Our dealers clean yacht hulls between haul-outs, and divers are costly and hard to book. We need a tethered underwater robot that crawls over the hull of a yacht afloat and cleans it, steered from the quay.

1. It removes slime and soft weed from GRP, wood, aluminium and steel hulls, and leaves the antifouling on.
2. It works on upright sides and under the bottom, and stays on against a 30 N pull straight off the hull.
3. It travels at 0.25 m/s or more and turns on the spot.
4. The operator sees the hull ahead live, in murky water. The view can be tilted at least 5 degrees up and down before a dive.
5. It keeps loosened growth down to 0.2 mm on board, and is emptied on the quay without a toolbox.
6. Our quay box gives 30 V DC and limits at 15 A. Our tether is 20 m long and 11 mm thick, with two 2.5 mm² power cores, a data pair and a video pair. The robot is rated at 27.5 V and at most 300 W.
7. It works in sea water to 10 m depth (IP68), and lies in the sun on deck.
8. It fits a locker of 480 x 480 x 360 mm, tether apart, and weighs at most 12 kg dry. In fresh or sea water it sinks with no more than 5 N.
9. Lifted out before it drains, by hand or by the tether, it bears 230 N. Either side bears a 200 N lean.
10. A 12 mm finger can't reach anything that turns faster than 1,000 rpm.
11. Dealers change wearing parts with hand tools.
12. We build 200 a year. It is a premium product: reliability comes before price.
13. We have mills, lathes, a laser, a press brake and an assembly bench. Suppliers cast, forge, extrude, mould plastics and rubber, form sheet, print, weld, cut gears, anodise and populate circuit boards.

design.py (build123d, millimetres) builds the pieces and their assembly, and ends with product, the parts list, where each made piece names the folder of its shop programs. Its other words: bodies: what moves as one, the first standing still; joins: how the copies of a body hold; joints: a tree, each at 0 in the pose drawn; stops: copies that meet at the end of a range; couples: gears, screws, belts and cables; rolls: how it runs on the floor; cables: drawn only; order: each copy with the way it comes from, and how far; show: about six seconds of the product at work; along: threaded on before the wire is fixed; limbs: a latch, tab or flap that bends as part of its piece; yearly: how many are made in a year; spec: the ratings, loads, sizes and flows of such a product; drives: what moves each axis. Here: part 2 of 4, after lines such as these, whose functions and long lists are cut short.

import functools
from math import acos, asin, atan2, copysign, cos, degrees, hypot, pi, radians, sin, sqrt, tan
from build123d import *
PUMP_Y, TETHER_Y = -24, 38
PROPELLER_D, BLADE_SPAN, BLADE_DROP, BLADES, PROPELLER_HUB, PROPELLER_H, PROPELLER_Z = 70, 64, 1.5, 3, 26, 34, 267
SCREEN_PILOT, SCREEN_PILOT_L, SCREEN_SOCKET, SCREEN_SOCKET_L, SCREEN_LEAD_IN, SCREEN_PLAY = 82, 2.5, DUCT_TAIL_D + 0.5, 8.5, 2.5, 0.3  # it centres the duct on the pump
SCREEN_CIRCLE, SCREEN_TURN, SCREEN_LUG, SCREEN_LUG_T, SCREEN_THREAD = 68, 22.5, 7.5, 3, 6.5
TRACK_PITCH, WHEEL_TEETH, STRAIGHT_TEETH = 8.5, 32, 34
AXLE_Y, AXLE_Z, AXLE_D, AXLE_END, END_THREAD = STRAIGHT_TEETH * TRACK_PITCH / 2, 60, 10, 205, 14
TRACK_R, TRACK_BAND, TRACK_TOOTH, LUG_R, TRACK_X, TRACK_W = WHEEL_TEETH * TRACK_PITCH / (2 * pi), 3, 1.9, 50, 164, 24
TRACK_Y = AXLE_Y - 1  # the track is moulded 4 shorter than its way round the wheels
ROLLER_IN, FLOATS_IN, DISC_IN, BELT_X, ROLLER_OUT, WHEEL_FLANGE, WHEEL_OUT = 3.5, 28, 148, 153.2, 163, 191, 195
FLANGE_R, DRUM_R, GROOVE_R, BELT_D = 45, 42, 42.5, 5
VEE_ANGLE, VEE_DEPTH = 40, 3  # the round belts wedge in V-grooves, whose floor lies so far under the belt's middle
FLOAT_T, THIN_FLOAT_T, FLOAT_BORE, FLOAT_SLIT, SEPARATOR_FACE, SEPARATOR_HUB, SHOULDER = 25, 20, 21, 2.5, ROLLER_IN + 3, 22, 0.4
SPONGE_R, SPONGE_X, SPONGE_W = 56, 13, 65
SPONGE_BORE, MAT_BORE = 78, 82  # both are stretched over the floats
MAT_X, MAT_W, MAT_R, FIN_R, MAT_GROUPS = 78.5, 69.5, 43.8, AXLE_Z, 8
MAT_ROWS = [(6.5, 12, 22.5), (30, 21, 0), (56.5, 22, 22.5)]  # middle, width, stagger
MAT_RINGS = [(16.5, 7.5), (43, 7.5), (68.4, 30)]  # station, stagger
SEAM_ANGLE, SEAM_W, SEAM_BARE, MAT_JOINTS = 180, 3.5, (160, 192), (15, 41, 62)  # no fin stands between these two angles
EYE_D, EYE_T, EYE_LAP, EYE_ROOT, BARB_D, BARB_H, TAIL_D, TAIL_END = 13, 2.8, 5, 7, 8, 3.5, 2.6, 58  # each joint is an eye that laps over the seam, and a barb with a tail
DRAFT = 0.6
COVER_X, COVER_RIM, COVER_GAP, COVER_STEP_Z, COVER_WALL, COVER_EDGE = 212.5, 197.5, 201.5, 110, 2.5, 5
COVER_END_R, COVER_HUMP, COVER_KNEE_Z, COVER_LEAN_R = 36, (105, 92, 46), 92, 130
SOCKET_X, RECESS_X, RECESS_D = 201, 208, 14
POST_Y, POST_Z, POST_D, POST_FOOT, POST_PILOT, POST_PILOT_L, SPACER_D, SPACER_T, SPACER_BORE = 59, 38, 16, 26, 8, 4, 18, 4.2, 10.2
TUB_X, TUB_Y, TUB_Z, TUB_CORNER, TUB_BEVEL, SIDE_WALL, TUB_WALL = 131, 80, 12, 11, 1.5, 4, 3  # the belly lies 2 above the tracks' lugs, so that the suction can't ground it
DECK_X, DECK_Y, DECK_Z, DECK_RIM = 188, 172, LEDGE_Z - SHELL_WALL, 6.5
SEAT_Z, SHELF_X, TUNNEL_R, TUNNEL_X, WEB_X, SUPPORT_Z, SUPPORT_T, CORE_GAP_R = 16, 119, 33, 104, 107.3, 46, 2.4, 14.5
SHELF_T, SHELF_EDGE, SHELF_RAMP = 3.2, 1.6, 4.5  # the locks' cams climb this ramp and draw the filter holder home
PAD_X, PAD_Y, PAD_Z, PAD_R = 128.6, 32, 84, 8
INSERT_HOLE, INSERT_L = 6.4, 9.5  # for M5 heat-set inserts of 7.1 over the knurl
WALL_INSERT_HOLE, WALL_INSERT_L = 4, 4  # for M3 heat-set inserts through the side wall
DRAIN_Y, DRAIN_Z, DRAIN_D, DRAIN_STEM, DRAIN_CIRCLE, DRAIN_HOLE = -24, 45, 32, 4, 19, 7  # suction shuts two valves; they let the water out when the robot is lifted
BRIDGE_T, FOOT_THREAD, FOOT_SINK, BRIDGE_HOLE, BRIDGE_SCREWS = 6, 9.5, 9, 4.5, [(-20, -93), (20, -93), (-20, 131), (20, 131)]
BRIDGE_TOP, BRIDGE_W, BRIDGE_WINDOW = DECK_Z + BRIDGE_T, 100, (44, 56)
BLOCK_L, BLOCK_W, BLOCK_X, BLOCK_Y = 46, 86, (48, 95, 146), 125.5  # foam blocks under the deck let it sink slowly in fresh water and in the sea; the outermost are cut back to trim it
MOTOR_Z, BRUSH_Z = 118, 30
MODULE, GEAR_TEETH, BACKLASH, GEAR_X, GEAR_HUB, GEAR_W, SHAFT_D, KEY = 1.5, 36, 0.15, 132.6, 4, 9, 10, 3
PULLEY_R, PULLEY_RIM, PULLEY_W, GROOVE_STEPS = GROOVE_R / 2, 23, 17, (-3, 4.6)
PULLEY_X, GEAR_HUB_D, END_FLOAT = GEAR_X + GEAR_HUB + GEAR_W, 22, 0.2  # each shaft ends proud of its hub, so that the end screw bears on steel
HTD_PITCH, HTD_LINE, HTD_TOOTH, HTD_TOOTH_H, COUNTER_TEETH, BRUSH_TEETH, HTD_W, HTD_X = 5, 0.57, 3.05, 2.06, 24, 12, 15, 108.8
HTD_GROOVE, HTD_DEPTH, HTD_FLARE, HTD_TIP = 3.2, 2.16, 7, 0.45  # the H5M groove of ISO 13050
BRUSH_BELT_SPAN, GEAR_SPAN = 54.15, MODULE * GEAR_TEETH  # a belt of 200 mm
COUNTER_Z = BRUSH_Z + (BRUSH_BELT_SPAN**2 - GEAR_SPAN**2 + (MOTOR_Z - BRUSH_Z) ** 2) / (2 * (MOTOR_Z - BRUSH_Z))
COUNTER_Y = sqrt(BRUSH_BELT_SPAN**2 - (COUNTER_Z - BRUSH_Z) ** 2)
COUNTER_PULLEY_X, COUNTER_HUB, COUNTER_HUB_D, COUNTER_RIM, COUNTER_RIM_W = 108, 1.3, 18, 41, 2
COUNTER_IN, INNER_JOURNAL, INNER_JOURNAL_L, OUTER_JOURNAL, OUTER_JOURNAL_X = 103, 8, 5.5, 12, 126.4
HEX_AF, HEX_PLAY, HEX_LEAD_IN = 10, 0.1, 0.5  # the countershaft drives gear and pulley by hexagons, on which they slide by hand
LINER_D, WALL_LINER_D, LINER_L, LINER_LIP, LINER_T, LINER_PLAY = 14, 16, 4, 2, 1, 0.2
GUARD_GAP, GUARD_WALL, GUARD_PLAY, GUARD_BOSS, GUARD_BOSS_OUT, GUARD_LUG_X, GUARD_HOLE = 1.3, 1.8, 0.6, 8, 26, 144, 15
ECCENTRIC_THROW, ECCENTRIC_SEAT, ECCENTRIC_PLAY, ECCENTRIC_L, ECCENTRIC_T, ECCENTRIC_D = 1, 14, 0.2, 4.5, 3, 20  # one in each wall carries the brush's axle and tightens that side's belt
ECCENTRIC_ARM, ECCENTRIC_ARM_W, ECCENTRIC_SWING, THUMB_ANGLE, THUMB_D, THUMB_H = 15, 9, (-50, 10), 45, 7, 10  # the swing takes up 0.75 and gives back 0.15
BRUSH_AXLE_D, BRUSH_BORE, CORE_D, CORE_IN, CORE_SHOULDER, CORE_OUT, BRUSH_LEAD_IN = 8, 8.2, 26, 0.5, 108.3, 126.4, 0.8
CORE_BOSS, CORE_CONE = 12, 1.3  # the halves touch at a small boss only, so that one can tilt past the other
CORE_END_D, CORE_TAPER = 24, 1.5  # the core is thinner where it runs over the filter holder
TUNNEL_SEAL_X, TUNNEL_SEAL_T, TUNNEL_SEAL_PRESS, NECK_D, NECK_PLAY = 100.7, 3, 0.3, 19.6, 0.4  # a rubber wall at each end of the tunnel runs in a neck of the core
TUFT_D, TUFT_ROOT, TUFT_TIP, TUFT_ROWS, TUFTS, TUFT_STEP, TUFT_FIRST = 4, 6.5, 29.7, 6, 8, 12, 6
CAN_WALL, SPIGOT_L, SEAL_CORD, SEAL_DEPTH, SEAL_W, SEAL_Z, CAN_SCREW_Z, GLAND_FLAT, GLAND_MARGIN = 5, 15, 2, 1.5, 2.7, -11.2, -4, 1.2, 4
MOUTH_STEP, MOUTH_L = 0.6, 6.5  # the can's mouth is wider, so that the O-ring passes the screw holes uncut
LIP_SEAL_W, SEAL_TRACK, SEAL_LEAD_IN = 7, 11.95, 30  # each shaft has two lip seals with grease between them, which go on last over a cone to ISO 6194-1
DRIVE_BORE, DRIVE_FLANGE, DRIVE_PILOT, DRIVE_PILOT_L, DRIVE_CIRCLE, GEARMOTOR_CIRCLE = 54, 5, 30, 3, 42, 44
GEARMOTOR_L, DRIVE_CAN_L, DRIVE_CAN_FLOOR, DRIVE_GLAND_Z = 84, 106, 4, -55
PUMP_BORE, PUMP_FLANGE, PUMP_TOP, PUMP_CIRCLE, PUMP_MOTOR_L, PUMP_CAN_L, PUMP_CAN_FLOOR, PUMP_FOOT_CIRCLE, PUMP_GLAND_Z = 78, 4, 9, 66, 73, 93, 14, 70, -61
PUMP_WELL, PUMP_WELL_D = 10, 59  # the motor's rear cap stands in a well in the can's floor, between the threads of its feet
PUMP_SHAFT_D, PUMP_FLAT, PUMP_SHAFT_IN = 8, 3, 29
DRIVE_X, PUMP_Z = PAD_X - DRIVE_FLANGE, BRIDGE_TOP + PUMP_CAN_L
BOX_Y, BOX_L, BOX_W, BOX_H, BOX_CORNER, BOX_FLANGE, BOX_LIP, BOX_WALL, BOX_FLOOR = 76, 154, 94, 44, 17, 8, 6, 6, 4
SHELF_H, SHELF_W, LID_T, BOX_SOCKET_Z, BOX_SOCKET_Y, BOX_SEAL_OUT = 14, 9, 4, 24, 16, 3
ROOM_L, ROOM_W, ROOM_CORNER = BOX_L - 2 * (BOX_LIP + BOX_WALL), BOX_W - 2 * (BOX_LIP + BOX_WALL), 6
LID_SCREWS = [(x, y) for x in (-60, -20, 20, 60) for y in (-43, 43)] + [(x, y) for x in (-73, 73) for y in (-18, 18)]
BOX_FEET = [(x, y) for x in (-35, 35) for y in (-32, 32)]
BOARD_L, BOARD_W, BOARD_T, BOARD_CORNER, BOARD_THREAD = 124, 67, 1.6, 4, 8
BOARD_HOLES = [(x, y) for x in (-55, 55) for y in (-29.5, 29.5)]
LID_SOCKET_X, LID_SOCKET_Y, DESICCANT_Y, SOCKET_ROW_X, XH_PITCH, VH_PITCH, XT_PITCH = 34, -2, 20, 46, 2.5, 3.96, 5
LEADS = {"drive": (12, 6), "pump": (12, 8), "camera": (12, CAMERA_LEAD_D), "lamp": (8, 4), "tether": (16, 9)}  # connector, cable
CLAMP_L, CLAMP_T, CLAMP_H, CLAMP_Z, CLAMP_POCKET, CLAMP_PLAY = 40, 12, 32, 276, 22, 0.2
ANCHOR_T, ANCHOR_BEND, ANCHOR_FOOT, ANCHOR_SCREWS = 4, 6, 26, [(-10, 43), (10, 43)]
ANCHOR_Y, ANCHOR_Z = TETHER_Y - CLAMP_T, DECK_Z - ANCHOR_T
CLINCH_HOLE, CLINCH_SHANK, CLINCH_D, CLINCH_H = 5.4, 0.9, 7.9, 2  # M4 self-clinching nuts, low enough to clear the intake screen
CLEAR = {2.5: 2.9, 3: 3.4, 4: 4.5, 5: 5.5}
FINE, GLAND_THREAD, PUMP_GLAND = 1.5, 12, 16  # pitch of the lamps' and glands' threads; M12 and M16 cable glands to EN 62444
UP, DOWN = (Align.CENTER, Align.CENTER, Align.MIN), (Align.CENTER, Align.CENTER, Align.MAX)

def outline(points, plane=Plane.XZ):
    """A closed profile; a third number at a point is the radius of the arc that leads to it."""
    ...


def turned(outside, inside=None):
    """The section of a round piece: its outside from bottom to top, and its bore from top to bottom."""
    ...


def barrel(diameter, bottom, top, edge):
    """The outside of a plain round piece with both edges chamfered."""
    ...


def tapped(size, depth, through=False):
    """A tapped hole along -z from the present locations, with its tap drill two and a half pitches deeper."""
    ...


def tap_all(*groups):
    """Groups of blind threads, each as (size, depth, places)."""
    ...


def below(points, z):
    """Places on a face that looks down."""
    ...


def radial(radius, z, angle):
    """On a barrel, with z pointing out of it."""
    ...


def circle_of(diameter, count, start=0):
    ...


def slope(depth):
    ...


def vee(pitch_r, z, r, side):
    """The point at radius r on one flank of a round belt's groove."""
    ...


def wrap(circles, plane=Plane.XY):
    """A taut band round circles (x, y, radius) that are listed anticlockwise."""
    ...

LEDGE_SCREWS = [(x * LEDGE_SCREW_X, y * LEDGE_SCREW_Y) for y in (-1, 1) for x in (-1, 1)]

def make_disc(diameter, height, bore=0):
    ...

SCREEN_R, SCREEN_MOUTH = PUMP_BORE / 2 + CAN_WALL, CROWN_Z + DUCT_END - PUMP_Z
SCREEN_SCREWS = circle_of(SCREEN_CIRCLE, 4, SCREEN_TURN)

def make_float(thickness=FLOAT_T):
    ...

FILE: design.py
def make_thin_float():
    return make_float(THIN_FLOAT_T)


def make_buoyancy_block():
    with BuildPart() as part:
        with BuildSketch():
            RectangleRounded(BLOCK_L, BLOCK_W, 5)
        extrude(amount=FLOAT_T)
    return part.part


def make_grip_ring():
    return make_disc(2 * SPONGE_R, SPONGE_W, SPONGE_BORE)


def mat_stations(z, start):
    """Places of one fin in each group, but for those at the seam."""
    angles = [start + 360 * k / MAT_GROUPS for k in range(MAT_GROUPS)]
    return [Location((0, 0, z), angle) for angle in angles if not SEAM_BARE[0] < angle < SEAM_BARE[1]]


def mat_joint():
    """It bridges the seam, which lies on +x, and is rooted 1 deep in the band."""
    top = MAT_R + EYE_T
    with BuildPart() as part:
        with BuildSketch(Plane.YZ):
            with Locations((EYE_ROOT, 0)):
                SlotOverall(EYE_ROOT + EYE_LAP + EYE_D / 2, EYE_D, align=(Align.MAX, Align.CENTER))
        extrude(amount=top)
        Cylinder(top, 2 * EYE_D, mode=Mode.INTERSECT)
        Hole(MAT_R - 1, EYE_D)
        revolve(outline([(MAT_R, -EYE_LAP), (MAT_R, BARB_D / 2 - EYE_LAP), (top + 0.8, BARB_D / 2 - EYE_LAP), (top + BARB_H, TAIL_D / 2 - EYE_LAP), (TAIL_END, TAIL_D / 2 - 0.2 - EYE_LAP), (TAIL_END, -EYE_LAP)], Plane.XY),
                Axis((0, -EYE_LAP, 0), (1, 0, 0)))
    return part.part


def mat_seam():
    """The slits between the joints."""
    with BuildSketch(Plane.YZ.rotated((0, 0, SEAM_ANGLE))) as sketch:
        Rectangle(SEAM_W, MAT_W, align=(Align.CENTER, Align.MIN))
        with Locations(*[(0, z) for z in MAT_JOINTS]):
            Rectangle(SEAM_W, EYE_D, mode=Mode.SUBTRACT)
    return sketch.sketch


def make_mat():
    """A closed band with three staggered rows of paddles and blades between ring fins; under the suction they fold until the grip rings bear."""
    root, step, joint, seam = MAT_R - 1, 360 / MAT_GROUPS / 3, mat_joint(), mat_seam()
    with BuildPart() as blade:
        extrude(outline([(root, -4), (FIN_R - 2, -0.8), (FIN_R - 2, 0.8), (root, 4)], Plane.XY), 0.8, both=True)
    with BuildPart() as ring_fin:
        with BuildSketch():
            Polygon((root - 3, -9), (FIN_R + 2, -12), (FIN_R + 2, 12), (root - 3, 9), align=None)
            with Locations(Rot(0, 0, 180)):
                Circle(FIN_R, mode=Mode.INTERSECT)
                Circle(root, mode=Mode.SUBTRACT)
        extrude(amount=0.8, both=True)
    with BuildPart() as paddles:
        for middle, width, stagger in MAT_ROWS:
            for place in mat_stations(middle, stagger) + mat_stations(middle, stagger + step):
                extrude(outline([(root, -1.2), (FIN_R - 0.01, -0.7), (FIN_R - 0.01, 0.7), (root, 1.2)], Plane(place)), width / 2, both=True)
    with BuildPart() as part:
        Cylinder(MAT_R, MAT_W, align=UP)
        add(paddles.part)
        with Locations(*[place * Rot(15, 0, 0) for middle, width, stagger in MAT_ROWS for k in ((-1, 0, 1) if width > 15 else (0,)) for place in mat_stations(middle + k * width / 3, stagger + 2 * step)]):
            add(blade.part)
        with Locations(*[place for z, stagger in MAT_RINGS for place in mat_stations(z, stagger)]):
            add(ring_fin.part)
        Hole(MAT_BORE / 2)
        extrude(seam, MAT_R + 1, mode=Mode.SUBTRACT)
        with Locations(*[Location((0, 0, z), SEAM_ANGLE) for z in MAT_JOINTS]):
            add(joint)
        with Locations((0, DRUM_R - 3, 0)):
            Box(FLOAT_SLIT - 0.3, 3.5, MAT_W, align=(Align.CENTER, Align.MIN, Align.MIN))  # keys into the floats' slit
    return part.part


def track_stations():
    """One place for each inner tooth, with y pointing out of the loop."""
    half = [Pos(TRACK_Y * (1 - 2 * k / STRAIGHT_TEETH), TRACK_R) for k in range(STRAIGHT_TEETH)] + [Pos(-TRACK_Y, 0) * Rot(0, 0, 360 * k / WHEEL_TEETH) * Pos(0, TRACK_R) for k in range(WHEEL_TEETH // 2)]
    return half + [Rot(0, 0, 180) * place for place in half]


def make_track():
    band, tip = TRACK_BAND / 2, LUG_R - TRACK_R
    lug = outline([(-3.4, 0), (3.4, 0), (2.4, tip - 1), (1.4, tip, -1.1), (-1.4, tip), (-2.4, tip - 1, -1.1)], Plane.XY)
    tooth = outline([(-1.2, -band - TRACK_TOOTH), (1.2, -band - TRACK_TOOTH), (2, 0), (-2, 0)], Plane.XY)
    stations = track_stations()
    with BuildPart() as part:
        with BuildSketch():
            SlotCenterToCenter(2 * TRACK_Y, 2 * (TRACK_R + band))
            SlotCenterToCenter(2 * TRACK_Y, 2 * (TRACK_R - band), mode=Mode.SUBTRACT)
            with Locations(*stations):
                add(tooth)
            with Locations(*stations[1::2]):
                add(lug)
        extrude(amount=TRACK_W)
    return part.part


AXLE_OUTSIDE, SPACER_OUTSIDE = barrel(AXLE_D, -AXLE_END, AXLE_END, 0.5), barrel(SPACER_D, 0, SPACER_T, 0.4)


def make_axle(outside=AXLE_OUTSIDE):
    with BuildPart() as part:
        revolve(turned(outside), Axis.Z)
        with Locations(Pos(0, 0, outside[-1][1]), Location((0, 0, outside[0][1]), (180, 0, 0))):
            tapped(5, END_THREAD)
    return part.part


def make_spacer():
    with BuildPart() as part:
        revolve(turned(SPACER_OUTSIDE), Axis.Z)
        Hole(SPACER_BORE / 2)
    return part.part


# ======== Side covers, with z across the robot, x along it and y up

COVER_BOSSES = [(-AXLE_Y, AXLE_Z), (AXLE_Y, AXLE_Z), (-POST_Y, POST_Z), (POST_Y, POST_Z)]


def cover_body(wall):
    x, y, r = COVER_HUMP
    rim = lambda z, less: wrap([(AXLE_Y, AXLE_Z, COVER_END_R - less), (x, y, r - less), (-x, y, r - less), (-AXLE_Y, AXLE_Z, COVER_END_R - less)], Plane.XY.offset(z))
    face, lean = COVER_X - wall, COVER_LEAN_R - wall
    with BuildPart() as part:
        loft([rim(COVER_RIM - 2 - wall, wall - 0.1), rim(COVER_X + 1, wall + 0.6)], ruled=True)
        extrude(outline([(0, COVER_RIM - wall), (COVER_KNEE_Z + lean * sin(0.42), COVER_RIM - wall), (COVER_KNEE_Z + lean * sin(0.42), face - lean * (1 - cos(0.42))), (COVER_KNEE_Z, face, -lean), (0, face)], Plane.YZ),
                2 * AXLE_Y, both=True, mode=Mode.INTERSECT)
        fillet([e for e in part.edges() if e.bounding_box().min.Z > COVER_RIM + 1 and e.bounding_box().size.X < 2 * AXLE_Y + 1], COVER_EDGE - wall)
    return part.part


def cover_relief():
    """The room below the cover's rim, which steps back to clear the track."""
    with BuildPart() as part:
        extrude(outline([(-40, COVER_RIM - 40), (200, COVER_RIM - 40), (200, COVER_RIM), (COVER_STEP_Z + 3.2, COVER_RIM), (COVER_STEP_Z, COVER_GAP), (-40, COVER_GAP)], Plane.YZ), 2 * AXLE_Y, both=True)
    return part.part


def make_side_cover():
    outside, room, relief, r = cover_body(0), cover_body(COVER_WALL), cover_relief(), RECESS_D / 2
    with BuildPart() as boss:
        revolve(turned([(AXLE_D / 2 + 2.3, SOCKET_X), (AXLE_D / 2 + 2.5, AXLE_END), (r + 2, AXLE_END), (r + 2.4, COVER_X - 1)]), Axis.Z)
    with BuildPart() as bore:
        revolve(turned([(AXLE_D / 2 + 0.4, SOCKET_X), (AXLE_D / 2 + 0.1, SOCKET_X + 1), (AXLE_D / 2 + 0.1, AXLE_END), (CLEAR[5] / 2, AXLE_END), (CLEAR[5] / 2, RECESS_X), (r - 0.2, RECESS_X), (r, COVER_X)]), Axis.Z)
    with BuildPart() as part:
        add(outside)
        add(room, mode=Mode.SUBTRACT)
        add(relief, mode=Mode.SUBTRACT)
        with Locations(*COVER_BOSSES):
            add(boss.part)
            add(bore.part, mode=Mode.SUBTRACT)
        with BuildSketch(Plane.XY.offset(COVER_X - COVER_WALL + 0.5)):
            with Locations((0, AXLE_Z + 18)):
                Rectangle(2 * AXLE_Y, 1.5)
        extrude(amount=-6, taper=1)  # stiffening rib
        with BuildSketch(Plane.XY.offset(COVER_X + 1)):
            with Locations((0, BRUSH_Z - 6)):
                SlotOverall(25, 12, rotation=90)
        extrude(amount=COVER_RIM - COVER_X, taper=1, mode=Mode.SUBTRACT)  # the brush's axle draws out through this notch
    return part.part


def tub_side(z):
    """Outer face of the tub's side wall at that height."""
    return TUB_X + slope(z - TUB_Z)


POST_X = round(tub_side(POST_Z + POST_FOOT / 2), 2)
POST_THREAD = END_THREAD + POST_PILOT_L
POST_OUTSIDE = [(POST_PILOT / 2 - 0.65, -POST_PILOT_L), (POST_PILOT / 2 - 0.05, 0.6 - POST_PILOT_L), (POST_PILOT / 2 - 0.05, 0), (POST_FOOT / 2 - 0.5, 0), (POST_FOOT / 2, 0.5), (POST_FOOT / 2, 3), (POST_D / 2, SOCKET_X - POST_X - 0.1), (AXLE_D / 2, SOCKET_X - POST_X - 0.1),
                (AXLE_D / 2, AXLE_END - POST_X - 0.5), (AXLE_D / 2 - 0.5, AXLE_END - POST_X)]


def make_post():
    with BuildPart() as part:
        revolve(turned(POST_OUTSIDE), Axis.Z)
        tap_all((5, END_THREAD, [Pos(0, 0, AXLE_END - POST_X)]), (5, POST_THREAD, below([(0, 0)], -POST_PILOT_L)))
    return part.part


# ======== Chassis

def across(side, x=0, y=0, z=0, turn=0):
    """On an axis across the robot, with z pointing outward on that side (1 right, -1 left); the left is the right turned about."""
    return Plane((side * x, side * y, z), x_dir=(0, side, 0), z_dir=(side, 0, 0)).location * Rot(0, 0, turn)


def arch(radius, bottom, plane):
    """An arch over the brush's axis, its legs spread by 3 degrees."""
    c, s = cos(radians(3)), sin(radians(3))
    foot = radius / c + (BRUSH_Z - bottom) * s / c
    return outline([(-foot, bottom), (foot, bottom), (radius * c, BRUSH_Z + radius * s), (-radius * c, BRUSH_Z + radius * s, -radius)], plane)


def wedge(foot_half, bottom, top, middle=0):
    """A drafted slab that stands across x and is foot_half thick to each side at its foot; a negative foot_half makes it hang from its top."""
    low, high = (foot_half, foot_half - slope(top - bottom)) if foot_half > 0 else (-foot_half, -foot_half + slope(top - bottom))
    with BuildPart() as part:
        extrude(outline([(middle - low, bottom), (middle + low, bottom), (middle + high, top), (middle - high, top)]), DECK_Y, both=True)
    return part.part


def tub_room(more=0):
    with BuildPart() as part:
        with BuildSketch(Plane.XY.offset(TUB_Z)):
            RectangleRounded(2 * (TUB_X - SIDE_WALL + more), 2 * (TUB_Y - TUB_WALL + more), TUB_CORNER - TUB_WALL + more)
        extrude(amount=DECK_Z - TUB_Z, taper=-DRAFT)
    return part.part


def tunnel(wall, end):
    length = wedge(end, TUB_Z, PAD_Z)
    with BuildPart() as part:
        extrude(arch(TUNNEL_R + wall, SEAT_Z if wall == TUB_WALL else TUB_Z, Plane.YZ), TUB_X, both=True)
        add(length, mode=Mode.INTERSECT)
    return part.part


def bearing_web(foot=COUNTER_Z - 14):
    """The web on the tunnel's end that carries a countershaft."""
    web = wedge(2, TUB_Z, PAD_Z + 4, WEB_X - 2)
    with BuildPart() as part:
        extrude(outline([(0, BRUSH_Z + TUNNEL_R + 1), (TUNNEL_R + 1, BRUSH_Z + 6), (TUNNEL_R + 1, SEAT_Z), (TUNNEL_R + TUB_WALL + 1.2, SEAT_Z), (COUNTER_Y + 11.5 + (COUNTER_Z + 2 - foot) / 32, foot),
                         (COUNTER_Y + 11.5, COUNTER_Z + 2), (COUNTER_Y - 8, COUNTER_Z + 9, -12)], Plane.YZ), TUB_X)
        add(web, mode=Mode.INTERSECT)
    return part.part


def tub_half():
    """What the tub has twice, turned about z: a central support, a bearing web, shelves and ribs."""
    under, r = DECK_Z - TUB_WALL + 1, AXLE_D / 2 + 0.05
    thin, web = wedge(-SUPPORT_T / 2, SUPPORT_Z, under), bearing_web()
    shelf = [(SHELF_X, SEAT_Z), (TUB_X - 2, SEAT_Z), (TUB_X - 2, SEAT_Z + SHELF_T), (SHELF_X + SHELF_RAMP, SEAT_Z + SHELF_T), (SHELF_X, SEAT_Z + SHELF_EDGE)]
    with BuildPart() as support:
        extrude(outline([(TUB_Y - 1, SUPPORT_Z), (AXLE_Y - r - 1, SUPPORT_Z), (AXLE_Y - r, AXLE_Z), (AXLE_Y, AXLE_Z + r, r), (AXLE_Y + r, AXLE_Z, r), (AXLE_Y + r + 1, SUPPORT_Z), (AXLE_Y + 10, SUPPORT_Z), (AXLE_Y + 18, SUPPORT_Z + 8, -8.5),
                         (DECK_Y - 2, under), (TUB_Y, under)], Plane.YZ), 5, both=True)
        add(thin, mode=Mode.INTERSECT)
    with BuildPart() as part:
        add([support.part, web])
        for side in (1, -1):
            extrude(outline(shelf, Plane.XZ.offset(side * (TUNNEL_R + TUB_Y) / 2)), (TUB_Y - TUNNEL_R) / 2 - 3, both=True)
            with BuildSketch(Plane.XY.offset(SEAT_Z)):
                with Locations(((TUNNEL_X + TUB_X) / 2 - 0.5, side * (TUNNEL_R + 2))):
                    Rectangle(TUB_X - TUNNEL_X - 3, 3)
            extrude(amount=18, taper=DRAFT)
            with BuildSketch(Plane.XY.offset(under)):
                with Locations(((TUB_X + DECK_X) / 2 - 1.5, side * (TUB_Y - TUB_CORNER))):
                    Rectangle(DECK_X - TUB_X, 2.4)
                with Locations((TUB_X - TUB_CORNER, side * ((TUB_Y + DECK_Y) / 2 - 1))):
                    Rectangle(2.4, DECK_Y - TUB_Y - 1)
            extrude(amount=-12, taper=DRAFT)
    return part.part


def make_tub_moulding():
    room, half, hood, hollow = tub_room(), tub_half(), tunnel(TUB_WALL, WEB_X), tunnel(0, TUNNEL_X)
    with BuildPart() as part:
        with BuildSketch(Plane.XY.offset(DECK_Z)):
            RectangleRounded(2 * DECK_X, 2 * DECK_Y, 12)
        extrude(amount=-DECK_RIM, taper=1)
        with BuildSketch(Plane.XY.offset(DECK_Z - TUB_WALL)):
            RectangleRounded(2 * (DECK_X - TUB_WALL), 2 * (DECK_Y - TUB_WALL), 9)
        extrude(amount=-DECK_RIM, taper=-1, mode=Mode.SUBTRACT)
        with BuildSketch(Plane.XY.offset(TUB_Z)):
            RectangleRounded(2 * TUB_X, 2 * TUB_Y, TUB_CORNER)
        extrude(amount=DECK_Z - TUB_Z, taper=-DRAFT)
        chamfer(part.edges().group_by(Axis.Z)[0], TUB_BEVEL)
        add(room, mode=Mode.SUBTRACT)
        add([hood, half, half.rotate(Axis.Z, 180)])
        add(hollow, mode=Mode.SUBTRACT)
        extrude(arch(CORE_GAP_R, TUB_Z, Plane.YZ), WEB_X + 1, both=True, mode=Mode.SUBTRACT)
        with Locations(*[(x, y, DECK_Z) for x, y in LEDGE_SCREWS]):
            Cone(5.65, 5.9, INSERT_L + 5.5, align=DOWN)
            Cone(INSERT_HOLE / 2 - 0.1, INSERT_HOLE / 2 + 0.01, INSERT_L + 3, align=DOWN, mode=Mode.SUBTRACT)
        with Locations(*[(x, y, DECK_Z) for x, y in BRIDGE_SCREWS]):
            Cone(4.2, 4.5, 16, align=DOWN)
            Cone(1.6, 1.75, 14, align=DOWN, mode=Mode.SUBTRACT)
    return part.part


DRIVE_SCREWS = [(y, MOTOR_Z + z) for y, z in circle_of(DRIVE_CIRCLE, 4, 45)]
GUARD_SCREWS = [(COUNTER_Y / 2 + side * GUARD_BOSS_OUT * (MOTOR_Z - COUNTER_Z) / GEAR_SPAN, (MOTOR_Z + COUNTER_Z) / 2 + side * GUARD_BOSS_OUT * COUNTER_Y / GEAR_SPAN) for side in (1, -1)]
BRUSH_BELT_TURN = degrees(atan2(BRUSH_Z - COUNTER_Z, -COUNTER_Y))
# The eccentric's throw stands square to the belt, so that turning it moves the axle along the belt
THROW_Y, THROW_Z = circle_of(2 * ECCENTRIC_THROW, 1, BRUSH_BELT_TURN - 90)[0]
ECCENTRIC_Y, ECCENTRIC_Z = -THROW_Y, BRUSH_Z - THROW_Z
WALL_INSERTS = [*GUARD_SCREWS, (ECCENTRIC_Y + ECCENTRIC_ARM, ECCENTRIC_Z)]
TUB_HOLES = [(0, MOTOR_Z, DRIVE_PILOT), (DRAIN_Y, DRAIN_Z, DRAIN_STEM)] + [(DRAIN_Y + y, DRAIN_Z + z, DRAIN_HOLE) for y, z in circle_of(DRAIN_CIRCLE, 6)]
TUB_HOLES += [(*hole, CLEAR[4]) for hole in DRIVE_SCREWS] + [(*hole, WALL_INSERT_HOLE) for hole in WALL_INSERTS]
TUB_BORES = [(LINER_D, TUB_X - WEB_X + 10), (WALL_LINER_D, 10)]  # diameter, depth; reamed in line through wall and web for a countershaft
TUB_SEATS = [(ECCENTRIC_Y, ECCENTRIC_Z, ECCENTRIC_SEAT), (-POST_Y, POST_Z, POST_PILOT), (POST_Y, POST_Z, POST_PILOT)]  # with a lead-in from outside


def make_tub():
    moulding = make_tub_moulding()
    with BuildPart() as part:
        add(moulding)
        with BuildSketch(Plane.XY.offset(PAD_Z)):
            with GridLocations(2 * (PAD_X - PAD_R), 0, 2, 1):
                SlotCenterToCenter(2 * PAD_Y, 2 * PAD_R, rotation=90)
        extrude(amount=DECK_Z - PAD_Z, mode=Mode.SUBTRACT)  # milled flat for the motors
        for side in (1, -1):
            for y, z, d, depth in [(COUNTER_Y, COUNTER_Z, *bore) for bore in TUB_BORES] + [(*hole, 10) for hole in TUB_HOLES]:
                with Locations(across(side, TUB_X + 4, y, z)):
                    Cylinder(d / 2, depth, align=DOWN, mode=Mode.SUBTRACT)
            for y, z, d in TUB_SEATS:
                with Locations(across(side, tub_side(z), y, z)):
                    CounterSinkHole(d / 2, d / 2 + BRUSH_LEAD_IN, SIDE_WALL + 1, 90)
    return part.part


def make_drain_valve():
    """A rubber umbrella over the drain holes, held by the barb on its stem."""
    r, stem, inside = DRAIN_D / 2, DRAIN_STEM / 2, -SIDE_WALL
    with BuildPart() as part:
        revolve(turned([(1, inside - 3.5), (stem + 0.7, inside - 0.8), (stem + 0.7, inside), (stem, inside), (stem, 0), (stem + 1.5, 0), (stem + 1.5, 1), (r - 2, 0), (r, 0), (r, 0.7), (stem + 1.5, 2.5, -50)]), Axis.Z)
    return part.part


BRIDGE_FEET = [(x, PUMP_Y + y) for x, y in circle_of(PUMP_FOOT_CIRCLE, 4, 45)] + [(x, BOX_Y + y) for x, y in BOX_FEET]
BRIDGE_SINKS = below(BRIDGE_FEET, 0) + [Pos(x, y, BRIDGE_T) for x, y in ANCHOR_SCREWS]


def bridge_outline():
    (front_x, front_y), (rear_x, rear_y), wide = BRIDGE_SCREWS[1], BRIDGE_SCREWS[3], BRIDGE_W / 2
    half = [(front_x + 12, front_y - 9), (front_x + 12, -14), (wide, 16), (wide, rear_y - 16), (rear_x + 12, rear_y + 9)]
    with BuildSketch() as sketch:
        Polygon(*half, *[(-x, y) for x, y in reversed(half)], align=None)
        fillet(sketch.vertices(), 6)
        with Locations((0, BOX_Y + 10)):
            RectangleRounded(*BRIDGE_WINDOW, 8, mode=Mode.SUBTRACT)
        with Locations((0, ANCHOR_Y + (ANCHOR_BEND - ANCHOR_T - CLINCH_H) / 2)):
            RectangleRounded(CLAMP_L + 5, ANCHOR_T + ANCHOR_BEND + CLINCH_H + 1, 2, mode=Mode.SUBTRACT)
    return sketch.sketch


def make_bridge():
    with BuildPart() as part:
        extrude(bridge_outline(), BRIDGE_T)
        with Locations(*BRIDGE_SINKS):
            CounterSinkHole(CLEAR[4] / 2, FOOT_SINK / 2, counter_sink_angle=90)
        with Locations(*BRIDGE_SCREWS):
            Hole(BRIDGE_HOLE / 2)
    return part.part


# ======== Sealed motors

def spigot_outside(bore):
    r = bore / 2 - 0.05
    return [(r - 0.6, -SPIGOT_L), (r, -SPIGOT_L + 1), (r, -MOUTH_L - MOUTH_STEP), (r + MOUTH_STEP, -MOUTH_L), (r + MOUTH_STEP, 0), (bore / 2 + CAN_WALL, 0)]


DRIVE_TOP = DRIVE_FLANGE + DRIVE_PILOT_L
DRIVE_END_OUTSIDE = spigot_outside(DRIVE_BORE) + [(DRIVE_BORE / 2 + CAN_WALL, DRIVE_FLANGE - 0.5), (DRIVE_BORE / 2 + CAN_WALL - 0.5, DRIVE_FLANGE), (DRIVE_PILOT / 2 - 0.05, DRIVE_FLANGE), (DRIVE_PILOT / 2 - 0.05, DRIVE_TOP - 0.6), (DRIVE_PILOT / 2 - 0.65, DRIVE_TOP)]
# Seats for two 12 x 22 x 7 shaft seals, a 6801 bearing and the gear head's pilot of 24
DRIVE_END_INSIDE = [(11.4, DRIVE_TOP), (11, DRIVE_TOP - 0.8), (11, DRIVE_TOP - 2 * LIP_SEAL_W), (9, DRIVE_TOP - 2 * LIP_SEAL_W), (9, 7 - SPIGOT_L), (10.5, 7 - SPIGOT_L), (10.5, 2.4 - SPIGOT_L), (10.9, 2 - SPIGOT_L),
                    (12.02, 2 - SPIGOT_L), (12.02, 0.4 - SPIGOT_L), (12.4, -SPIGOT_L)]

PUMP_END_OUTSIDE = spigot_outside(PUMP_BORE) + [(SCREEN_R, PUMP_FLANGE - SCREEN_PILOT_L), (SCREEN_PILOT / 2, PUMP_FLANGE - SCREEN_PILOT_L), (SCREEN_PILOT / 2, PUMP_FLANGE - 0.5), (SCREEN_PILOT / 2 - 0.5, PUMP_FLANGE),
                                                (20, PUMP_FLANGE), (12, PUMP_TOP)]
# Seats for two 8 x 16 x 7 shaft seals and the motor's pilot of 25
PUMP_END_INSIDE = [(8.4, PUMP_TOP), (8, PUMP_TOP - 0.8), (8, PUMP_TOP - 2 * LIP_SEAL_W), (5, PUMP_TOP - 2 * LIP_SEAL_W), (5, 5 - SPIGOT_L), (12.52, 5 - SPIGOT_L), (12.52, 0.4 - SPIGOT_L), (12.9, -SPIGOT_L)]
GEARMOTOR_TURN = 22.5


def end_threads(bore, size, circle, turn):
    """Four radial threads for the can and four for the motor."""
    return [(3, 7, [radial(bore / 2 + MOUTH_STEP, CAN_SCREW_Z, 90 * k) for k in range(4)]), (size, 7.5, below(circle_of(circle, 4, turn), -SPIGOT_L))]


DRIVE_END_THREADS = end_threads(DRIVE_BORE, 3, GEARMOTOR_CIRCLE, GEARMOTOR_TURN) + [(4, 10, [Pos(x, y, DRIVE_FLANGE) for x, y in circle_of(DRIVE_CIRCLE, 4, 45)])]
PUMP_END_THREADS = end_threads(PUMP_BORE, 4, PUMP_CIRCLE, 45) + [(3, SCREEN_THREAD, [Pos(x, y, PUMP_FLANGE) for x, y in SCREEN_SCREWS])]
PUMP_CAN_THREADS = (4, FOOT_THREAD, below(circle_of(PUMP_FOOT_CIRCLE, 4, 45), -PUMP_CAN_L))


def end_plate(outside, inside, bore, threads):
    """The plug of a motor's can, with its O-ring groove."""
    with BuildPart() as part:
        revolve(turned(outside, inside), Axis.Z)
        revolve(outline([(bore / 2 - SEAL_DEPTH, SEAL_Z - SEAL_W / 2), (bore / 2, SEAL_Z - SEAL_W / 2), (bore / 2, SEAL_Z + SEAL_W / 2), (bore / 2 - SEAL_DEPTH, SEAL_Z + SEAL_W / 2)]), Axis.Z, mode=Mode.SUBTRACT)
        for size, depth, places in threads:
            with Locations(*places):
                tapped(size, depth)
    return part.part


def make_drive_end():
    return end_plate(DRIVE_END_OUTSIDE, DRIVE_END_INSIDE, DRIVE_BORE, DRIVE_END_THREADS)


def make_pump_end():
    return end_plate(PUMP_END_OUTSIDE, PUMP_END_INSIDE, PUMP_BORE, PUMP_END_THREADS)


def can_outside(bore, length):
    return [(bore / 2 + CAN_WALL - 1, -length), (bore / 2 + CAN_WALL, 1 - length), (bore / 2 + CAN_WALL, 0)]


def can_inside(bore, length, floor, well):
    mouth, bottom = bore / 2 + MOUTH_STEP, floor - well - length
    step = [(PUMP_WELL_D / 2, floor - length), (PUMP_WELL_D / 2, bottom)] if well else []
    return [(mouth + 0.4, 0), (mouth, -1), (mouth, -MOUTH_L - 0.5), (bore / 2, -MOUTH_L - 2.5), (bore / 2, floor - length), *step, (0, bottom)]


def can(bore, length, floor, gland, gland_z, well=0):
    """A closed can with a flat and a tapped hole for its cable gland, toward +y."""
    r = bore / 2 + CAN_WALL
    with BuildPart() as part:
        revolve(turned(can_outside(bore, length), can_inside(bore, length, floor, well) + [(0, -length)]), Axis.Z)
        with Locations(radial(r - GLAND_FLAT, gland_z, 90)):
            Box(gland + 2 * GLAND_MARGIN, 30, 5, align=UP, mode=Mode.SUBTRACT)
            Cylinder(gland / 2, 2 * CAN_WALL, align=DOWN, mode=Mode.SUBTRACT)
        with Locations(*[radial(r, CAN_SCREW_Z, 90 * k) for k in range(4)]):
            Cylinder(CLEAR[3] / 2, 2 * CAN_WALL, align=DOWN, mode=Mode.SUBTRACT)
    return part.part


def make_drive_can():
    return can(DRIVE_BORE, DRIVE_CAN_L, DRIVE_CAN_FLOOR, GLAND_THREAD, DRIVE_GLAND_Z)


def make_pump_can():
    body = can(PUMP_BORE, PUMP_CAN_L, PUMP_CAN_FLOOR, PUMP_GLAND, PUMP_GLAND_Z, PUMP_WELL)
    with BuildPart() as part:
        add(body)
        tap_all(PUMP_CAN_THREADS)
    return part.part


def make_gearmotor():
    """Planetary gear head, motor and Hall sensor cap; z = 0 is the flange's face."""
    with BuildPart() as part:
        revolve(outline([(0, -GEARMOTOR_L), (16, -GEARMOTOR_L), (17, 1 - GEARMOTOR_L), (17, 6 - GEARMOTOR_L), (18, 6 - GEARMOTOR_L), (18, -33), (18.5, -33), (18.5, -4), (26, -4), (26, 0), (12, 0), (12, 2), (9, 2), (9, 0), (6.02, 0), (6.02, -20), (0, -20)]), Axis.Z)
        with PolarLocations(GEARMOTOR_CIRCLE / 2, 4, GEARMOTOR_TURN):
            Hole(CLEAR[3] / 2, 6)
    return part.part


DRIVE_SHOULDER = GEAR_X - DRIVE_X + SPIGOT_L
DRIVE_TIP = DRIVE_SHOULDER + GEAR_HUB + GEAR_W + PULLEY_W + END_FLOAT
CONE_L = (SEAL_TRACK - SHAFT_D) / 2 / tan(radians(SEAL_LEAD_IN))  # the pulley floats between this cone and the end washer
DRIVE_KEY_Z = (DRIVE_SHOULDER + CONE_L + DRIVE_TIP) / 2
KEY_DEPTH, KEYWAY_W, KEYWAY_TO, DRIVE_KEY_L = 1.8, KEY + 0.06, SHAFT_D / 2 + 1.4, 25


def keyseat(z, length):
    """A DIN 6885 keyseat on the +x side of a 10 mm shaft."""
    with BuildSketch(Plane.YZ.offset(SHAFT_D / 2 - KEY_DEPTH)) as sketch:
        with Locations((0, z)):
            SlotOverall(length, KEY, rotation=90)
    return sketch.sketch


def make_gearmotor_shaft():
    with BuildPart() as part:
        revolve(turned([(6, -20), (6, 8), (SEAL_TRACK / 2, 8.5), (SEAL_TRACK / 2, DRIVE_SHOULDER), (SHAFT_D / 2, DRIVE_SHOULDER + CONE_L), (SHAFT_D / 2, DRIVE_TIP - 0.5), (SHAFT_D / 2 - 0.5, DRIVE_TIP)]), Axis.Z)
        extrude(keyseat(DRIVE_KEY_Z, DRIVE_KEY_L), KEY, mode=Mode.SUBTRACT)
        with Locations((0, 0, DRIVE_TIP)):
            tapped(4, 12)
    return part.part


def make_key(length):
    with BuildPart() as part:
        extrude(keyseat(0, length), KEY)
    return part.part


def make_pump_motor():
    """Brushless motor with its commutation under the rear cap; z = 0 is the flange's face."""
    with BuildPart() as part:
        revolve(outline([(0, -PUMP_MOTOR_L), (27, -PUMP_MOTOR_L), (28.5, 1.5 - PUMP_MOTOR_L), (28.5, 14 - PUMP_MOTOR_L), (28, 14 - PUMP_MOTOR_L), (28, -12), (28.5, -12), (28.5, -4), (37, -4), (37, 0), (12.5, 0), (12.5, 2), (4.02, 2), (4.02, -50), (0, -50)]), Axis.Z)
        with PolarLocations(PUMP_CIRCLE / 2, 4, 45):
            Hole(CLEAR[4] / 2, 6)
    return part.part


PUMP_TIP = PROPELLER_Z + PUMP_SHAFT_IN - PUMP_Z + SPIGOT_L


def make_pump_shaft():
    """Its tip and the end of its flat slope, so that the seals' lips slide on uncut."""
    r, foot, run = PUMP_SHAFT_D / 2, PUMP_TIP - PUMP_SHAFT_IN - 0.3, 1 / tan(radians(SEAL_LEAD_IN))
    with BuildPart() as part:
        revolve(turned([(r, -50), (r, PUMP_TIP - 0.75 * run), (r - 0.75, PUMP_TIP)]), Axis.Z)
        extrude(outline([(PUMP_FLAT, PUMP_TIP), (PUMP_FLAT, foot), (PUMP_FLAT + 2, foot - 2 * run), (PUMP_FLAT + 2, PUMP_TIP)]), r, both=True, mode=Mode.SUBTRACT)
        with Locations((0, 0, PUMP_TIP)):
            tapped(4, 10)
    return part.part


def make_shaft_seal(shaft, outer, width=LIP_SEAL_W):
    r, big = shaft / 2, outer / 2
    with BuildPart() as part:
        revolve(outline([(r + 0.6, 0), (big, 0), (big, width), (big - 1.3, width), (big - 1.3, 1.5), (r + 1.8, 1.5), (r + 1.6, width - 1), (r + 0.5, width - 1), (r - 0.2, width - 2), (r + 0.6, width - 4)]), Axis.Z)
    return part.part


# ======== Gears, pulleys and belts

def keyed_bore(length):
    """A reamed bore of 10 with a DIN 6885 keyway toward +x."""
    with BuildPart() as part:
        Cylinder(SHAFT_D / 2, length, align=UP)
        Box(KEYWAY_TO, KEYWAY_W, length, align=(Align.MIN, Align.CENTER, Align.MIN))
    return part.part


def hexagon(flats):
    with BuildSketch() as sketch:
        RegularPolygon(flats / 2, 6, major_radius=False)
    return sketch.sketch


def hexagon_bore(length):
    """A broached bore with a lead-in at both ends."""
    with BuildPart() as part:
        extrude(hexagon(HEX_AF), length)
        with Locations(Pos(0, 0, length), *below([(0, 0)], 0)):
            Cone(HEX_AF / 2 - HEX_LEAD_IN, HEX_AF / 2 + HEX_LEAD_IN, 2 * HEX_LEAD_IN, align=DOWN)
    return part.part


GEAR_OUTSIDE = [(GEAR_HUB_D / 2 - 0.5, 0), (GEAR_HUB_D / 2, 0.5), (GEAR_HUB_D / 2, GEAR_HUB), (MODULE * (GEAR_TEETH / 2 + 1), GEAR_HUB), (MODULE * (GEAR_TEETH / 2 + 1), GEAR_HUB + GEAR_W)]


def gear_gap():
    """The gap between two involute teeth, about +x turned by half a pitch."""
    pitch = MODULE * GEAR_TEETH / 2
    base, root = pitch * cos(radians(20)), pitch - 1.25 * MODULE
    roll = lambda r: tan(acos(min(base / r, 1))) - acos(min(base / r, 1))
    half = lambda r: pi / (2 * GEAR_TEETH) + BACKLASH / (2 * pitch) - roll(pitch) + roll(r)
    flank = lambda side: [(r * cos(pi / GEAR_TEETH + side * half(r)), r * sin(pi / GEAR_TEETH + side * half(r))) for r in (root + k * 2.4 * MODULE / 6 for k in range(7))]
    with BuildSketch() as sketch:
        with BuildLine():
            Spline(flank(1))
            Spline(flank(-1))
            Line(flank(1)[0], flank(-1)[0])
            Line(flank(1)[-1], flank(-1)[-1])
        make_face()
    return sketch.sketch


def gear_gaps():
    gap = gear_gap()
    with BuildSketch(Plane.XY.offset(GEAR_HUB)) as sketch:
        with PolarLocations(0, GEAR_TEETH):
            add(gap)
    return sketch.sketch


def make_gear():
    gaps, bore = gear_gaps(), hexagon_bore(GEAR_HUB + GEAR_W)
    with BuildPart() as part:
        revolve(turned(GEAR_OUTSIDE), Axis.Z)
        extrude(gaps, GEAR_W, mode=Mode.SUBTRACT)
        add(bore, mode=Mode.SUBTRACT)
    return part.part


def make_gear_guard():
    """A band round both gears, screwed to the tub's wall from outside; its roof covers the lower gear and the mesh, and a ring under it keeps the countershaft in."""
    centres, room, roof = [(0, MOTOR_Z), (COUNTER_Y, COUNTER_Z)], GEAR_OUTSIDE[-1][0] + GUARD_GAP, PULLEY_X + GUARD_PLAY
    with BuildPart() as part:
        with BuildSketch(Plane.XY.offset(TUB_X)):
            with Locations(*centres):
                Circle(room + GUARD_WALL)
            add(wrap([(*screw, GUARD_BOSS / 2) for screw in GUARD_SCREWS]))
            with Locations(*centres):
                Circle(room, mode=Mode.SUBTRACT)
        extrude(amount=roof - TUB_X)
        with BuildSketch(Plane.XY.offset(roof)):
            with Locations(centres[1]):
                Circle(room + GUARD_WALL)
            with Locations(centres[0]):
                Circle(PULLEY_RIM + 1.5, mode=Mode.SUBTRACT)
        extrude(amount=GUARD_WALL)
        with Locations((*centres[1], roof)):
            Cylinder(GEAR_HUB_D / 2, GUARD_PLAY / 2, align=DOWN)
            Hole(GUARD_HOLE / 2)
        with Locations(*[(*screw, roof) for screw in GUARD_SCREWS]):
            CounterBoreHole(CLEAR[3] / 2, GUARD_BOSS / 2 + 1, roof - GUARD_LUG_X)
        split(bisect_by=Plane((0, TUB_Z, TUB_X), z_dir=(0, -slope(1), 1)))
    return part.part


PULLEY_GROOVES, PULLEY_L = [BELT_X - GEAR_X + step for step in GROOVE_STEPS], GEAR_HUB + GEAR_W + PULLEY_W
PULLEY_OUTSIDE = GEAR_OUTSIDE + [(PULLEY_RIM, GEAR_HUB + GEAR_W), (PULLEY_RIM, PULLEY_L - 0.3), (PULLEY_RIM - 0.3, PULLEY_L)]


def pulley_groove(z):
    floor = PULLEY_R - VEE_DEPTH
    return [vee(PULLEY_R, z, r, side) for r, side in ((PULLEY_RIM + 0.5, -1), (floor, -1), (floor, 1), (PULLEY_RIM + 0.5, 1))]


def make_drive_pulley():
    """In one piece with the motor's gear, so that the key bears over its whole length for the brush as for the rollers."""
    gaps, bore = gear_gaps(), keyed_bore(PULLEY_L)
    with BuildPart() as part:
        revolve(turned(PULLEY_OUTSIDE), Axis.Z)
        extrude(gaps, GEAR_W, mode=Mode.SUBTRACT)
        for z in PULLEY_GROOVES:
            revolve(outline(pulley_groove(z)), Axis.Z, mode=Mode.SUBTRACT)
        add(bore, mode=Mode.SUBTRACT)
        Cone(SEAL_TRACK / 2, SHAFT_D / 2, CONE_L, align=UP, mode=Mode.SUBTRACT)
    return part.part


def round_belt_place(side, groove):
    """The outer groove drives the roller at +y on the right, the inner one the roller at -y."""
    start, end = Vector(0, MOTOR_Z, GEAR_X + PULLEY_GROOVES[groove]), Vector((2 * groove - 1) * AXLE_Y, AXLE_Z, BELT_X)
    along = (end - start).normalized()
    return across(side) * Plane(start, x_dir=along, z_dir=along.cross(Vector(-along.Y, along.X, 0))).location


def make_round_belt():
    path = wrap([(0, 0, PULLEY_R), (sqrt(AXLE_Y**2 + (MOTOR_Z - AXLE_Z) ** 2 + GROOVE_STEPS[0] ** 2), 0, GROOVE_R)]).wire()
    with BuildPart() as part:
        with BuildSketch(Plane(path @ 0, z_dir=path % 0)):
            Circle(BELT_D / 2)
        sweep(path=path)
    return part.part


def htd_radius(teeth):
    """Outside radius of an HTD 5M pulley."""
    return teeth * HTD_PITCH / (2 * pi) - HTD_LINE


def htd_groove(teeth):
    """One groove on +x, from tip to tip: a round floor, flared flanks and rounded corners, as points with the radii of their arcs."""
    r, floor, c, s = htd_radius(teeth), HTD_GROOVE / 2, cos(radians(HTD_FLARE)), sin(radians(HTD_FLARE))
    centre = r - HTD_DEPTH + floor
    x, y = centre - (floor + HTD_TIP) * s, (floor + HTD_TIP) * c
    along = sqrt((r - HTD_TIP) ** 2 - (y * c - x * s) ** 2) - x * c - y * s
    x, y = x + along * c, y + along * s
    tip, flank, foot = (x * r / (r - HTD_TIP), y * r / (r - HTD_TIP)), (x + HTD_TIP * s, y - HTD_TIP * c), (centre - floor * s, floor * c)
    return [tip, (*flank, HTD_TIP), foot, (centre - floor, 0, -floor), (foot[0], -foot[1], -floor), (flank[0], -flank[1]), (tip[0], -tip[1], HTD_TIP)]


def htd_grooves(teeth, z):
    groove = htd_groove(teeth)
    (x, y), out = groove[0], 1 + 1.5 / htd_radius(teeth)
    gap = outline([*groove, (x * out, -y * out), (x * out, y * out)], Plane.XY)
    with BuildSketch(Plane.XY.offset(z)) as sketch:
        with PolarLocations(0, teeth):
            add(gap)
    return sketch.sketch


COUNTER_FACE = COUNTER_HUB + HTD_W
COUNTER_PULLEY_W = COUNTER_FACE + COUNTER_RIM_W
COUNTER_PULLEY_OUTSIDE = [(COUNTER_HUB_D / 2, 0), (COUNTER_HUB_D / 2, COUNTER_HUB), (htd_radius(COUNTER_TEETH), COUNTER_HUB), (htd_radius(COUNTER_TEETH), COUNTER_FACE), (COUNTER_RIM / 2, COUNTER_FACE),
                          (COUNTER_RIM / 2, COUNTER_PULLEY_W - 0.3), (COUNTER_RIM / 2 - 0.3, COUNTER_PULLEY_W)]


def make_counter_pulley():
    """It floats on its hexagon between the two liners."""
    bore = hexagon_bore(COUNTER_PULLEY_W)
    with BuildPart() as part:
        revolve(turned(COUNTER_PULLEY_OUTSIDE), Axis.Z)
        extrude(htd_grooves(COUNTER_TEETH, COUNTER_HUB), HTD_W, mode=Mode.SUBTRACT)
        add(bore, mode=Mode.SUBTRACT)
    return part.part


COUNTER_L, COUNTER_THREAD, COUNTER_TIP_R, COUNTER_R = PULLEY_X + END_FLOAT - COUNTER_IN, 11, INNER_JOURNAL / 2 - 0.01, OUTER_JOURNAL / 2 - 0.01
COUNTER_OUTSIDE = [(COUNTER_TIP_R - 0.5, 0), (COUNTER_TIP_R, 0.5), (COUNTER_TIP_R, INNER_JOURNAL_L), (COUNTER_R - 1.2, INNER_JOURNAL_L), (COUNTER_R, INNER_JOURNAL_L + 1.2), (COUNTER_R, COUNTER_L - 1.2), (COUNTER_R - 1.2, COUNTER_L)]
COUNTER_HEXAGONS = [(INNER_JOURNAL_L, OUTER_JOURNAL_X - COUNTER_IN), (GEAR_X - COUNTER_IN, COUNTER_L)]  # for the pulley and for the gear
# The gears mesh when the countershaft stands half a tooth off the line of centres
GEAR_TURN = degrees(atan2(COUNTER_Z - MOTOR_Z, COUNTER_Y))
COUNTER_TURN = GEAR_TURN + 180 / GEAR_TEETH + 360 / GEAR_TEETH * round((BRUSH_BELT_TURN - GEAR_TURN - 180 / GEAR_TEETH) * GEAR_TEETH / 360)


def make_countershaft():
    """Each step passes the bore outside it, so the shaft is pushed in and drawn out by hand from outside the tub."""
    flats = hexagon(HEX_AF - HEX_PLAY)
    with BuildPart() as part:
        revolve(turned(COUNTER_OUTSIDE), Axis.Z)
        for start, end in COUNTER_HEXAGONS:
            with BuildSketch(Plane.XY.offset(start)):
                Circle(OUTER_JOURNAL)
                add(flats, mode=Mode.SUBTRACT)
            extrude(amount=end - start, mode=Mode.SUBTRACT)
        with Locations((0, 0, COUNTER_L)):
            tapped(4, COUNTER_THREAD)
    return part.part


def liner_section(seat, journal):
    """Outside and bore of a flanged bush; pressed in and soaked, it leaves the countershaft 0.1 of play."""
    r, bore = seat / 2, (journal + LINER_PLAY) / 2
    return [(r - 0.3, -LINER_L), (r + 0.04, 0.6 - LINER_L), (r + 0.04, 0), (r + LINER_LIP, 0), (r + LINER_LIP, LINER_T)], [(bore + 0.4, LINER_T), (bore, LINER_T - 0.4), (bore, 0.4 - LINER_L), (bore + 0.4, -LINER_L)]


LINER, WALL_LINER = liner_section(LINER_D, INNER_JOURNAL), liner_section(WALL_LINER_D, OUTER_JOURNAL)


def make_liner(section=LINER):
    with BuildPart() as part:
        revolve(turned(*section), Axis.Z)
    return part.part


def make_wall_liner():
    return make_liner(WALL_LINER)


def brush_belt_line(more):
    return wrap([(0, 0, htd_radius(COUNTER_TEETH) + more), (BRUSH_BELT_SPAN, 0, htd_radius(BRUSH_TEETH) + more)])


def make_brush_belt():
    """HTD 200-5M-15; its teeth lie in the grooves of both pulleys."""
    back, land, line = brush_belt_line(1.6), brush_belt_line(0), brush_belt_line(HTD_LINE).wire()
    count = round(line.length / HTD_PITCH)
    start = line.param_at_point((-htd_radius(COUNTER_TEETH) - HTD_LINE, 0, 0)) + radians(COUNTER_TURN - BRUSH_BELT_TURN) * (htd_radius(COUNTER_TEETH) + HTD_LINE) / line.length
    teeth = [Location(line @ u, degrees(atan2((line % u).Y, (line % u).X))) for u in ((start + k / count) % 1 for k in range(count))]
    with BuildPart() as part:
        with BuildSketch():
            add(back)
            add(land, mode=Mode.SUBTRACT)
            with Locations(*teeth), Locations((0, HTD_LINE + HTD_TOOTH_H - HTD_TOOTH / 2)):
                Circle(HTD_TOOTH / 2)
                Rectangle(HTD_TOOTH, HTD_TOOTH / 2, align=(Align.CENTER, Align.MAX))
        extrude(amount=HTD_W)
    return part.part


# ======== Central brush, in two halves so that the tracks can run at different speeds

# The axle lies in an eccentric in each wall of the tub; with it drawn out, each half tilts down and slips out of its belt
ECCENTRIC_X = round(tub_side(ECCENTRIC_Z + ECCENTRIC_ARM), 2)
BRUSH_END, BRUSH_TILT, CORE_TEETH_END = round(ECCENTRIC_X + ECCENTRIC_T - 0.1, 1), 15, CORE_SHOULDER + HTD_W
BRUSH_AXLE_OUTSIDE = barrel(BRUSH_AXLE_D, -BRUSH_END, BRUSH_END, BRUSH_LEAD_IN)
NECK_IN, NECK_OUT = TUNNEL_SEAL_X - NECK_PLAY, TUNNEL_SEAL_X + TUNNEL_SEAL_T + NECK_PLAY
CORE_OUTSIDE = [(CORE_BOSS / 2, CORE_IN), (CORE_D / 2, CORE_IN + CORE_CONE), (CORE_D / 2, NECK_IN - CORE_TAPER), (CORE_END_D / 2, NECK_IN), (CORE_END_D / 2, CORE_SHOULDER),
                (htd_radius(BRUSH_TEETH), CORE_SHOULDER), (htd_radius(BRUSH_TEETH), CORE_TEETH_END), (CORE_BOSS / 2, CORE_TEETH_END), (CORE_BOSS / 2, CORE_OUT)]
TUFT_PLACES = [(TUFT_FIRST + TUFT_STEP * (k + row % 2 / 2), 360 * row / TUFT_ROWS) for row in range(TUFT_ROWS) for k in range(TUFTS)]
BRUSH_TURN = BRUSH_BELT_TURN + 2 * (COUNTER_TURN - BRUSH_BELT_TURN)


def make_brush_axle():
    return make_axle(BRUSH_AXLE_OUTSIDE)


def make_eccentric():
    """A thumb on its post turns it until the belt is taut; a screw through its slot then clamps it to the wall."""
    spigot, (start, end) = (ECCENTRIC_SEAT - ECCENTRIC_PLAY) / 2, ECCENTRIC_SWING
    lobes = [(*circle_of(2 * ECCENTRIC_ARM, 1, angle)[0], ECCENTRIC_ARM_W / 2) for angle in (start, THUMB_ANGLE)]
    with BuildPart() as part:
        with BuildSketch():
            add(wrap([(0, 0, ECCENTRIC_D / 2), *lobes]))
            SlotArc(Edge.make_circle(ECCENTRIC_ARM, start_angle=start, end_angle=THUMB_ANGLE), ECCENTRIC_ARM_W)
            SlotArc(Edge.make_circle(ECCENTRIC_ARM, start_angle=start, end_angle=end), CLEAR[3], mode=Mode.SUBTRACT)
        extrude(amount=ECCENTRIC_T)
        revolve(turned([(spigot - 0.5, -ECCENTRIC_L), (spigot, 0.5 - ECCENTRIC_L), (spigot, 0)]), Axis.Z)
        with Locations(lobes[1][:2]):
            Cylinder(THUMB_D / 2, THUMB_H, align=UP)
        with Locations((THROW_Y, THROW_Z, ECCENTRIC_T), *below([(THROW_Y, THROW_Z)], -ECCENTRIC_L)):
            CounterSinkHole(BRUSH_BORE / 2, BRUSH_BORE / 2 + 0.4, counter_sink_angle=90)
    return part.part


def make_brush_core():
    with BuildPart() as part:
        revolve(turned(CORE_OUTSIDE), Axis.Z)
        with Locations(Pos(0, 0, CORE_OUT), *below([(0, 0)], CORE_IN)):
            CounterSinkHole(BRUSH_BORE / 2, BRUSH_BORE / 2 + BRUSH_LEAD_IN, CORE_OUT / 2 + 1, 90)
        revolve(outline([(NECK_D / 2, NECK_IN), (CORE_D, NECK_IN), (CORE_D, NECK_OUT), (NECK_D / 2, NECK_OUT)]), Axis.Z, mode=Mode.SUBTRACT)
        extrude(htd_grooves(BRUSH_TEETH, CORE_SHOULDER), HTD_W, mode=Mode.SUBTRACT)
        with Locations(*[radial(TUFT_ROOT, z, angle) for z, angle in TUFT_PLACES]):
            Cylinder(TUFT_D / 2, CORE_D, align=UP, mode=Mode.SUBTRACT)
    return part.part


def make_tunnel_seal():
    """Fills the tunnel's end down to the filter holder, so that what the brush loosens passes the bags and not the belts."""
    with BuildPart() as part:
        with BuildSketch():
            add(arch(TUNNEL_R + TUNNEL_SEAL_PRESS, SEAT_Z - TUNNEL_SEAL_PRESS, Plane.XY))
            with Locations((0, BRUSH_Z)):
                Circle(NECK_D / 2 + 0.1, mode=Mode.SUBTRACT)
        extrude(amount=TUNNEL_SEAL_T)
    return part.part


def make_tuft():
    with BuildPart() as part:
        revolve(turned([(TUFT_D / 2 + 0.1, TUFT_ROOT), (TUFT_D / 2 + 0.1, CORE_D / 2), (TUFT_D - 0.2, TUFT_TIP)]), Axis.Z)
    return part.part


# ======== Board box

def box_seal_line(more=0, plane=Plane.XY):
    with BuildSketch(plane) as sketch:
        RectangleRounded(ROOM_L + 2 * (BOX_SEAL_OUT + more), ROOM_W + 2 * (BOX_SEAL_OUT + more), ROOM_CORNER + BOX_SEAL_OUT + more)
    return sketch.sketch


# Sockets as (kind of lead, place): those of the end walls, and those of the lid, which a hand reaches under the lifted shell
BOX_SOCKETS = {name: (name.split()[-1], across(side, BOX_L / 2 - BOX_LIP, side * y, BOX_SOCKET_Z, 30))
               for name, side, y in (("right drive", 1, -BOX_SOCKET_Y), ("left drive", -1, -BOX_SOCKET_Y), ("pump", -1, BOX_SOCKET_Y), ("tether", 1, BOX_SOCKET_Y))}
LID_SOCKETS = {name: (name.split()[-1], Pos(x, LID_SOCKET_Y, LID_T)) for name, x in (("camera", 0), ("right lamp", LID_SOCKET_X), ("left lamp", -LID_SOCKET_X))}


def make_box():
    top = Plane.XY.offset(BOX_H)
    with BuildPart() as groove:
        extrude(box_seal_line(SEAL_W / 2, top), -SEAL_DEPTH)
        extrude(box_seal_line(-SEAL_W / 2, top), -SEAL_DEPTH, mode=Mode.SUBTRACT)
    with BuildPart() as part:
        with BuildSketch():
            RectangleRounded(BOX_L - 2 * BOX_LIP, BOX_W - 2 * BOX_LIP, BOX_CORNER - BOX_LIP)
        extrude(amount=BOX_H)
        with BuildSketch(top):
            RectangleRounded(BOX_L, BOX_W, BOX_CORNER)
        extrude(amount=-BOX_FLANGE)
        with BuildSketch(top):
            RectangleRounded(ROOM_L, ROOM_W, ROOM_CORNER)
        extrude(amount=SHELF_H - BOX_H, mode=Mode.SUBTRACT)
        with BuildSketch(top):
            RectangleRounded(ROOM_L, ROOM_W - 2 * SHELF_W, ROOM_CORNER)
        extrude(amount=BOX_FLOOR - BOX_H, mode=Mode.SUBTRACT)
        add(groove.part, mode=Mode.SUBTRACT)
        with Locations(*[(*at, BOX_H) for at in LID_SCREWS]):
            tapped(3, BOX_FLANGE, through=True)
        tap_all((3, BOARD_THREAD, [Pos(*at, SHELF_H) for at in BOARD_HOLES]), (4, FOOT_THREAD, below(BOX_FEET, 0)))
        for kind, place in BOX_SOCKETS.values():
            with Locations(place):
                Cylinder(LEADS[kind][0] / 2, BOX_WALL + 2, align=DOWN, mode=Mode.SUBTRACT)
    return part.part


def make_lid():
    with BuildPart() as part:
        with BuildSketch():
            RectangleRounded(BOX_L, BOX_W, BOX_CORNER)
            with Locations(*LID_SCREWS):
                Circle(CLEAR[3] / 2, mode=Mode.SUBTRACT)
        extrude(amount=LID_T)
        for kind, place in LID_SOCKETS.values():
            with Locations(place):
                Hole(LEADS[kind][0] / 2)
    return part.part


def make_box_seal():
    path = box_seal_line().wire()
    with BuildPart() as part:
        with BuildSketch(Plane(path @ 0, z_dir=path % 0)):
            Circle(SEAL_CORD / 2)
        sweep(path=path)
    return part.part
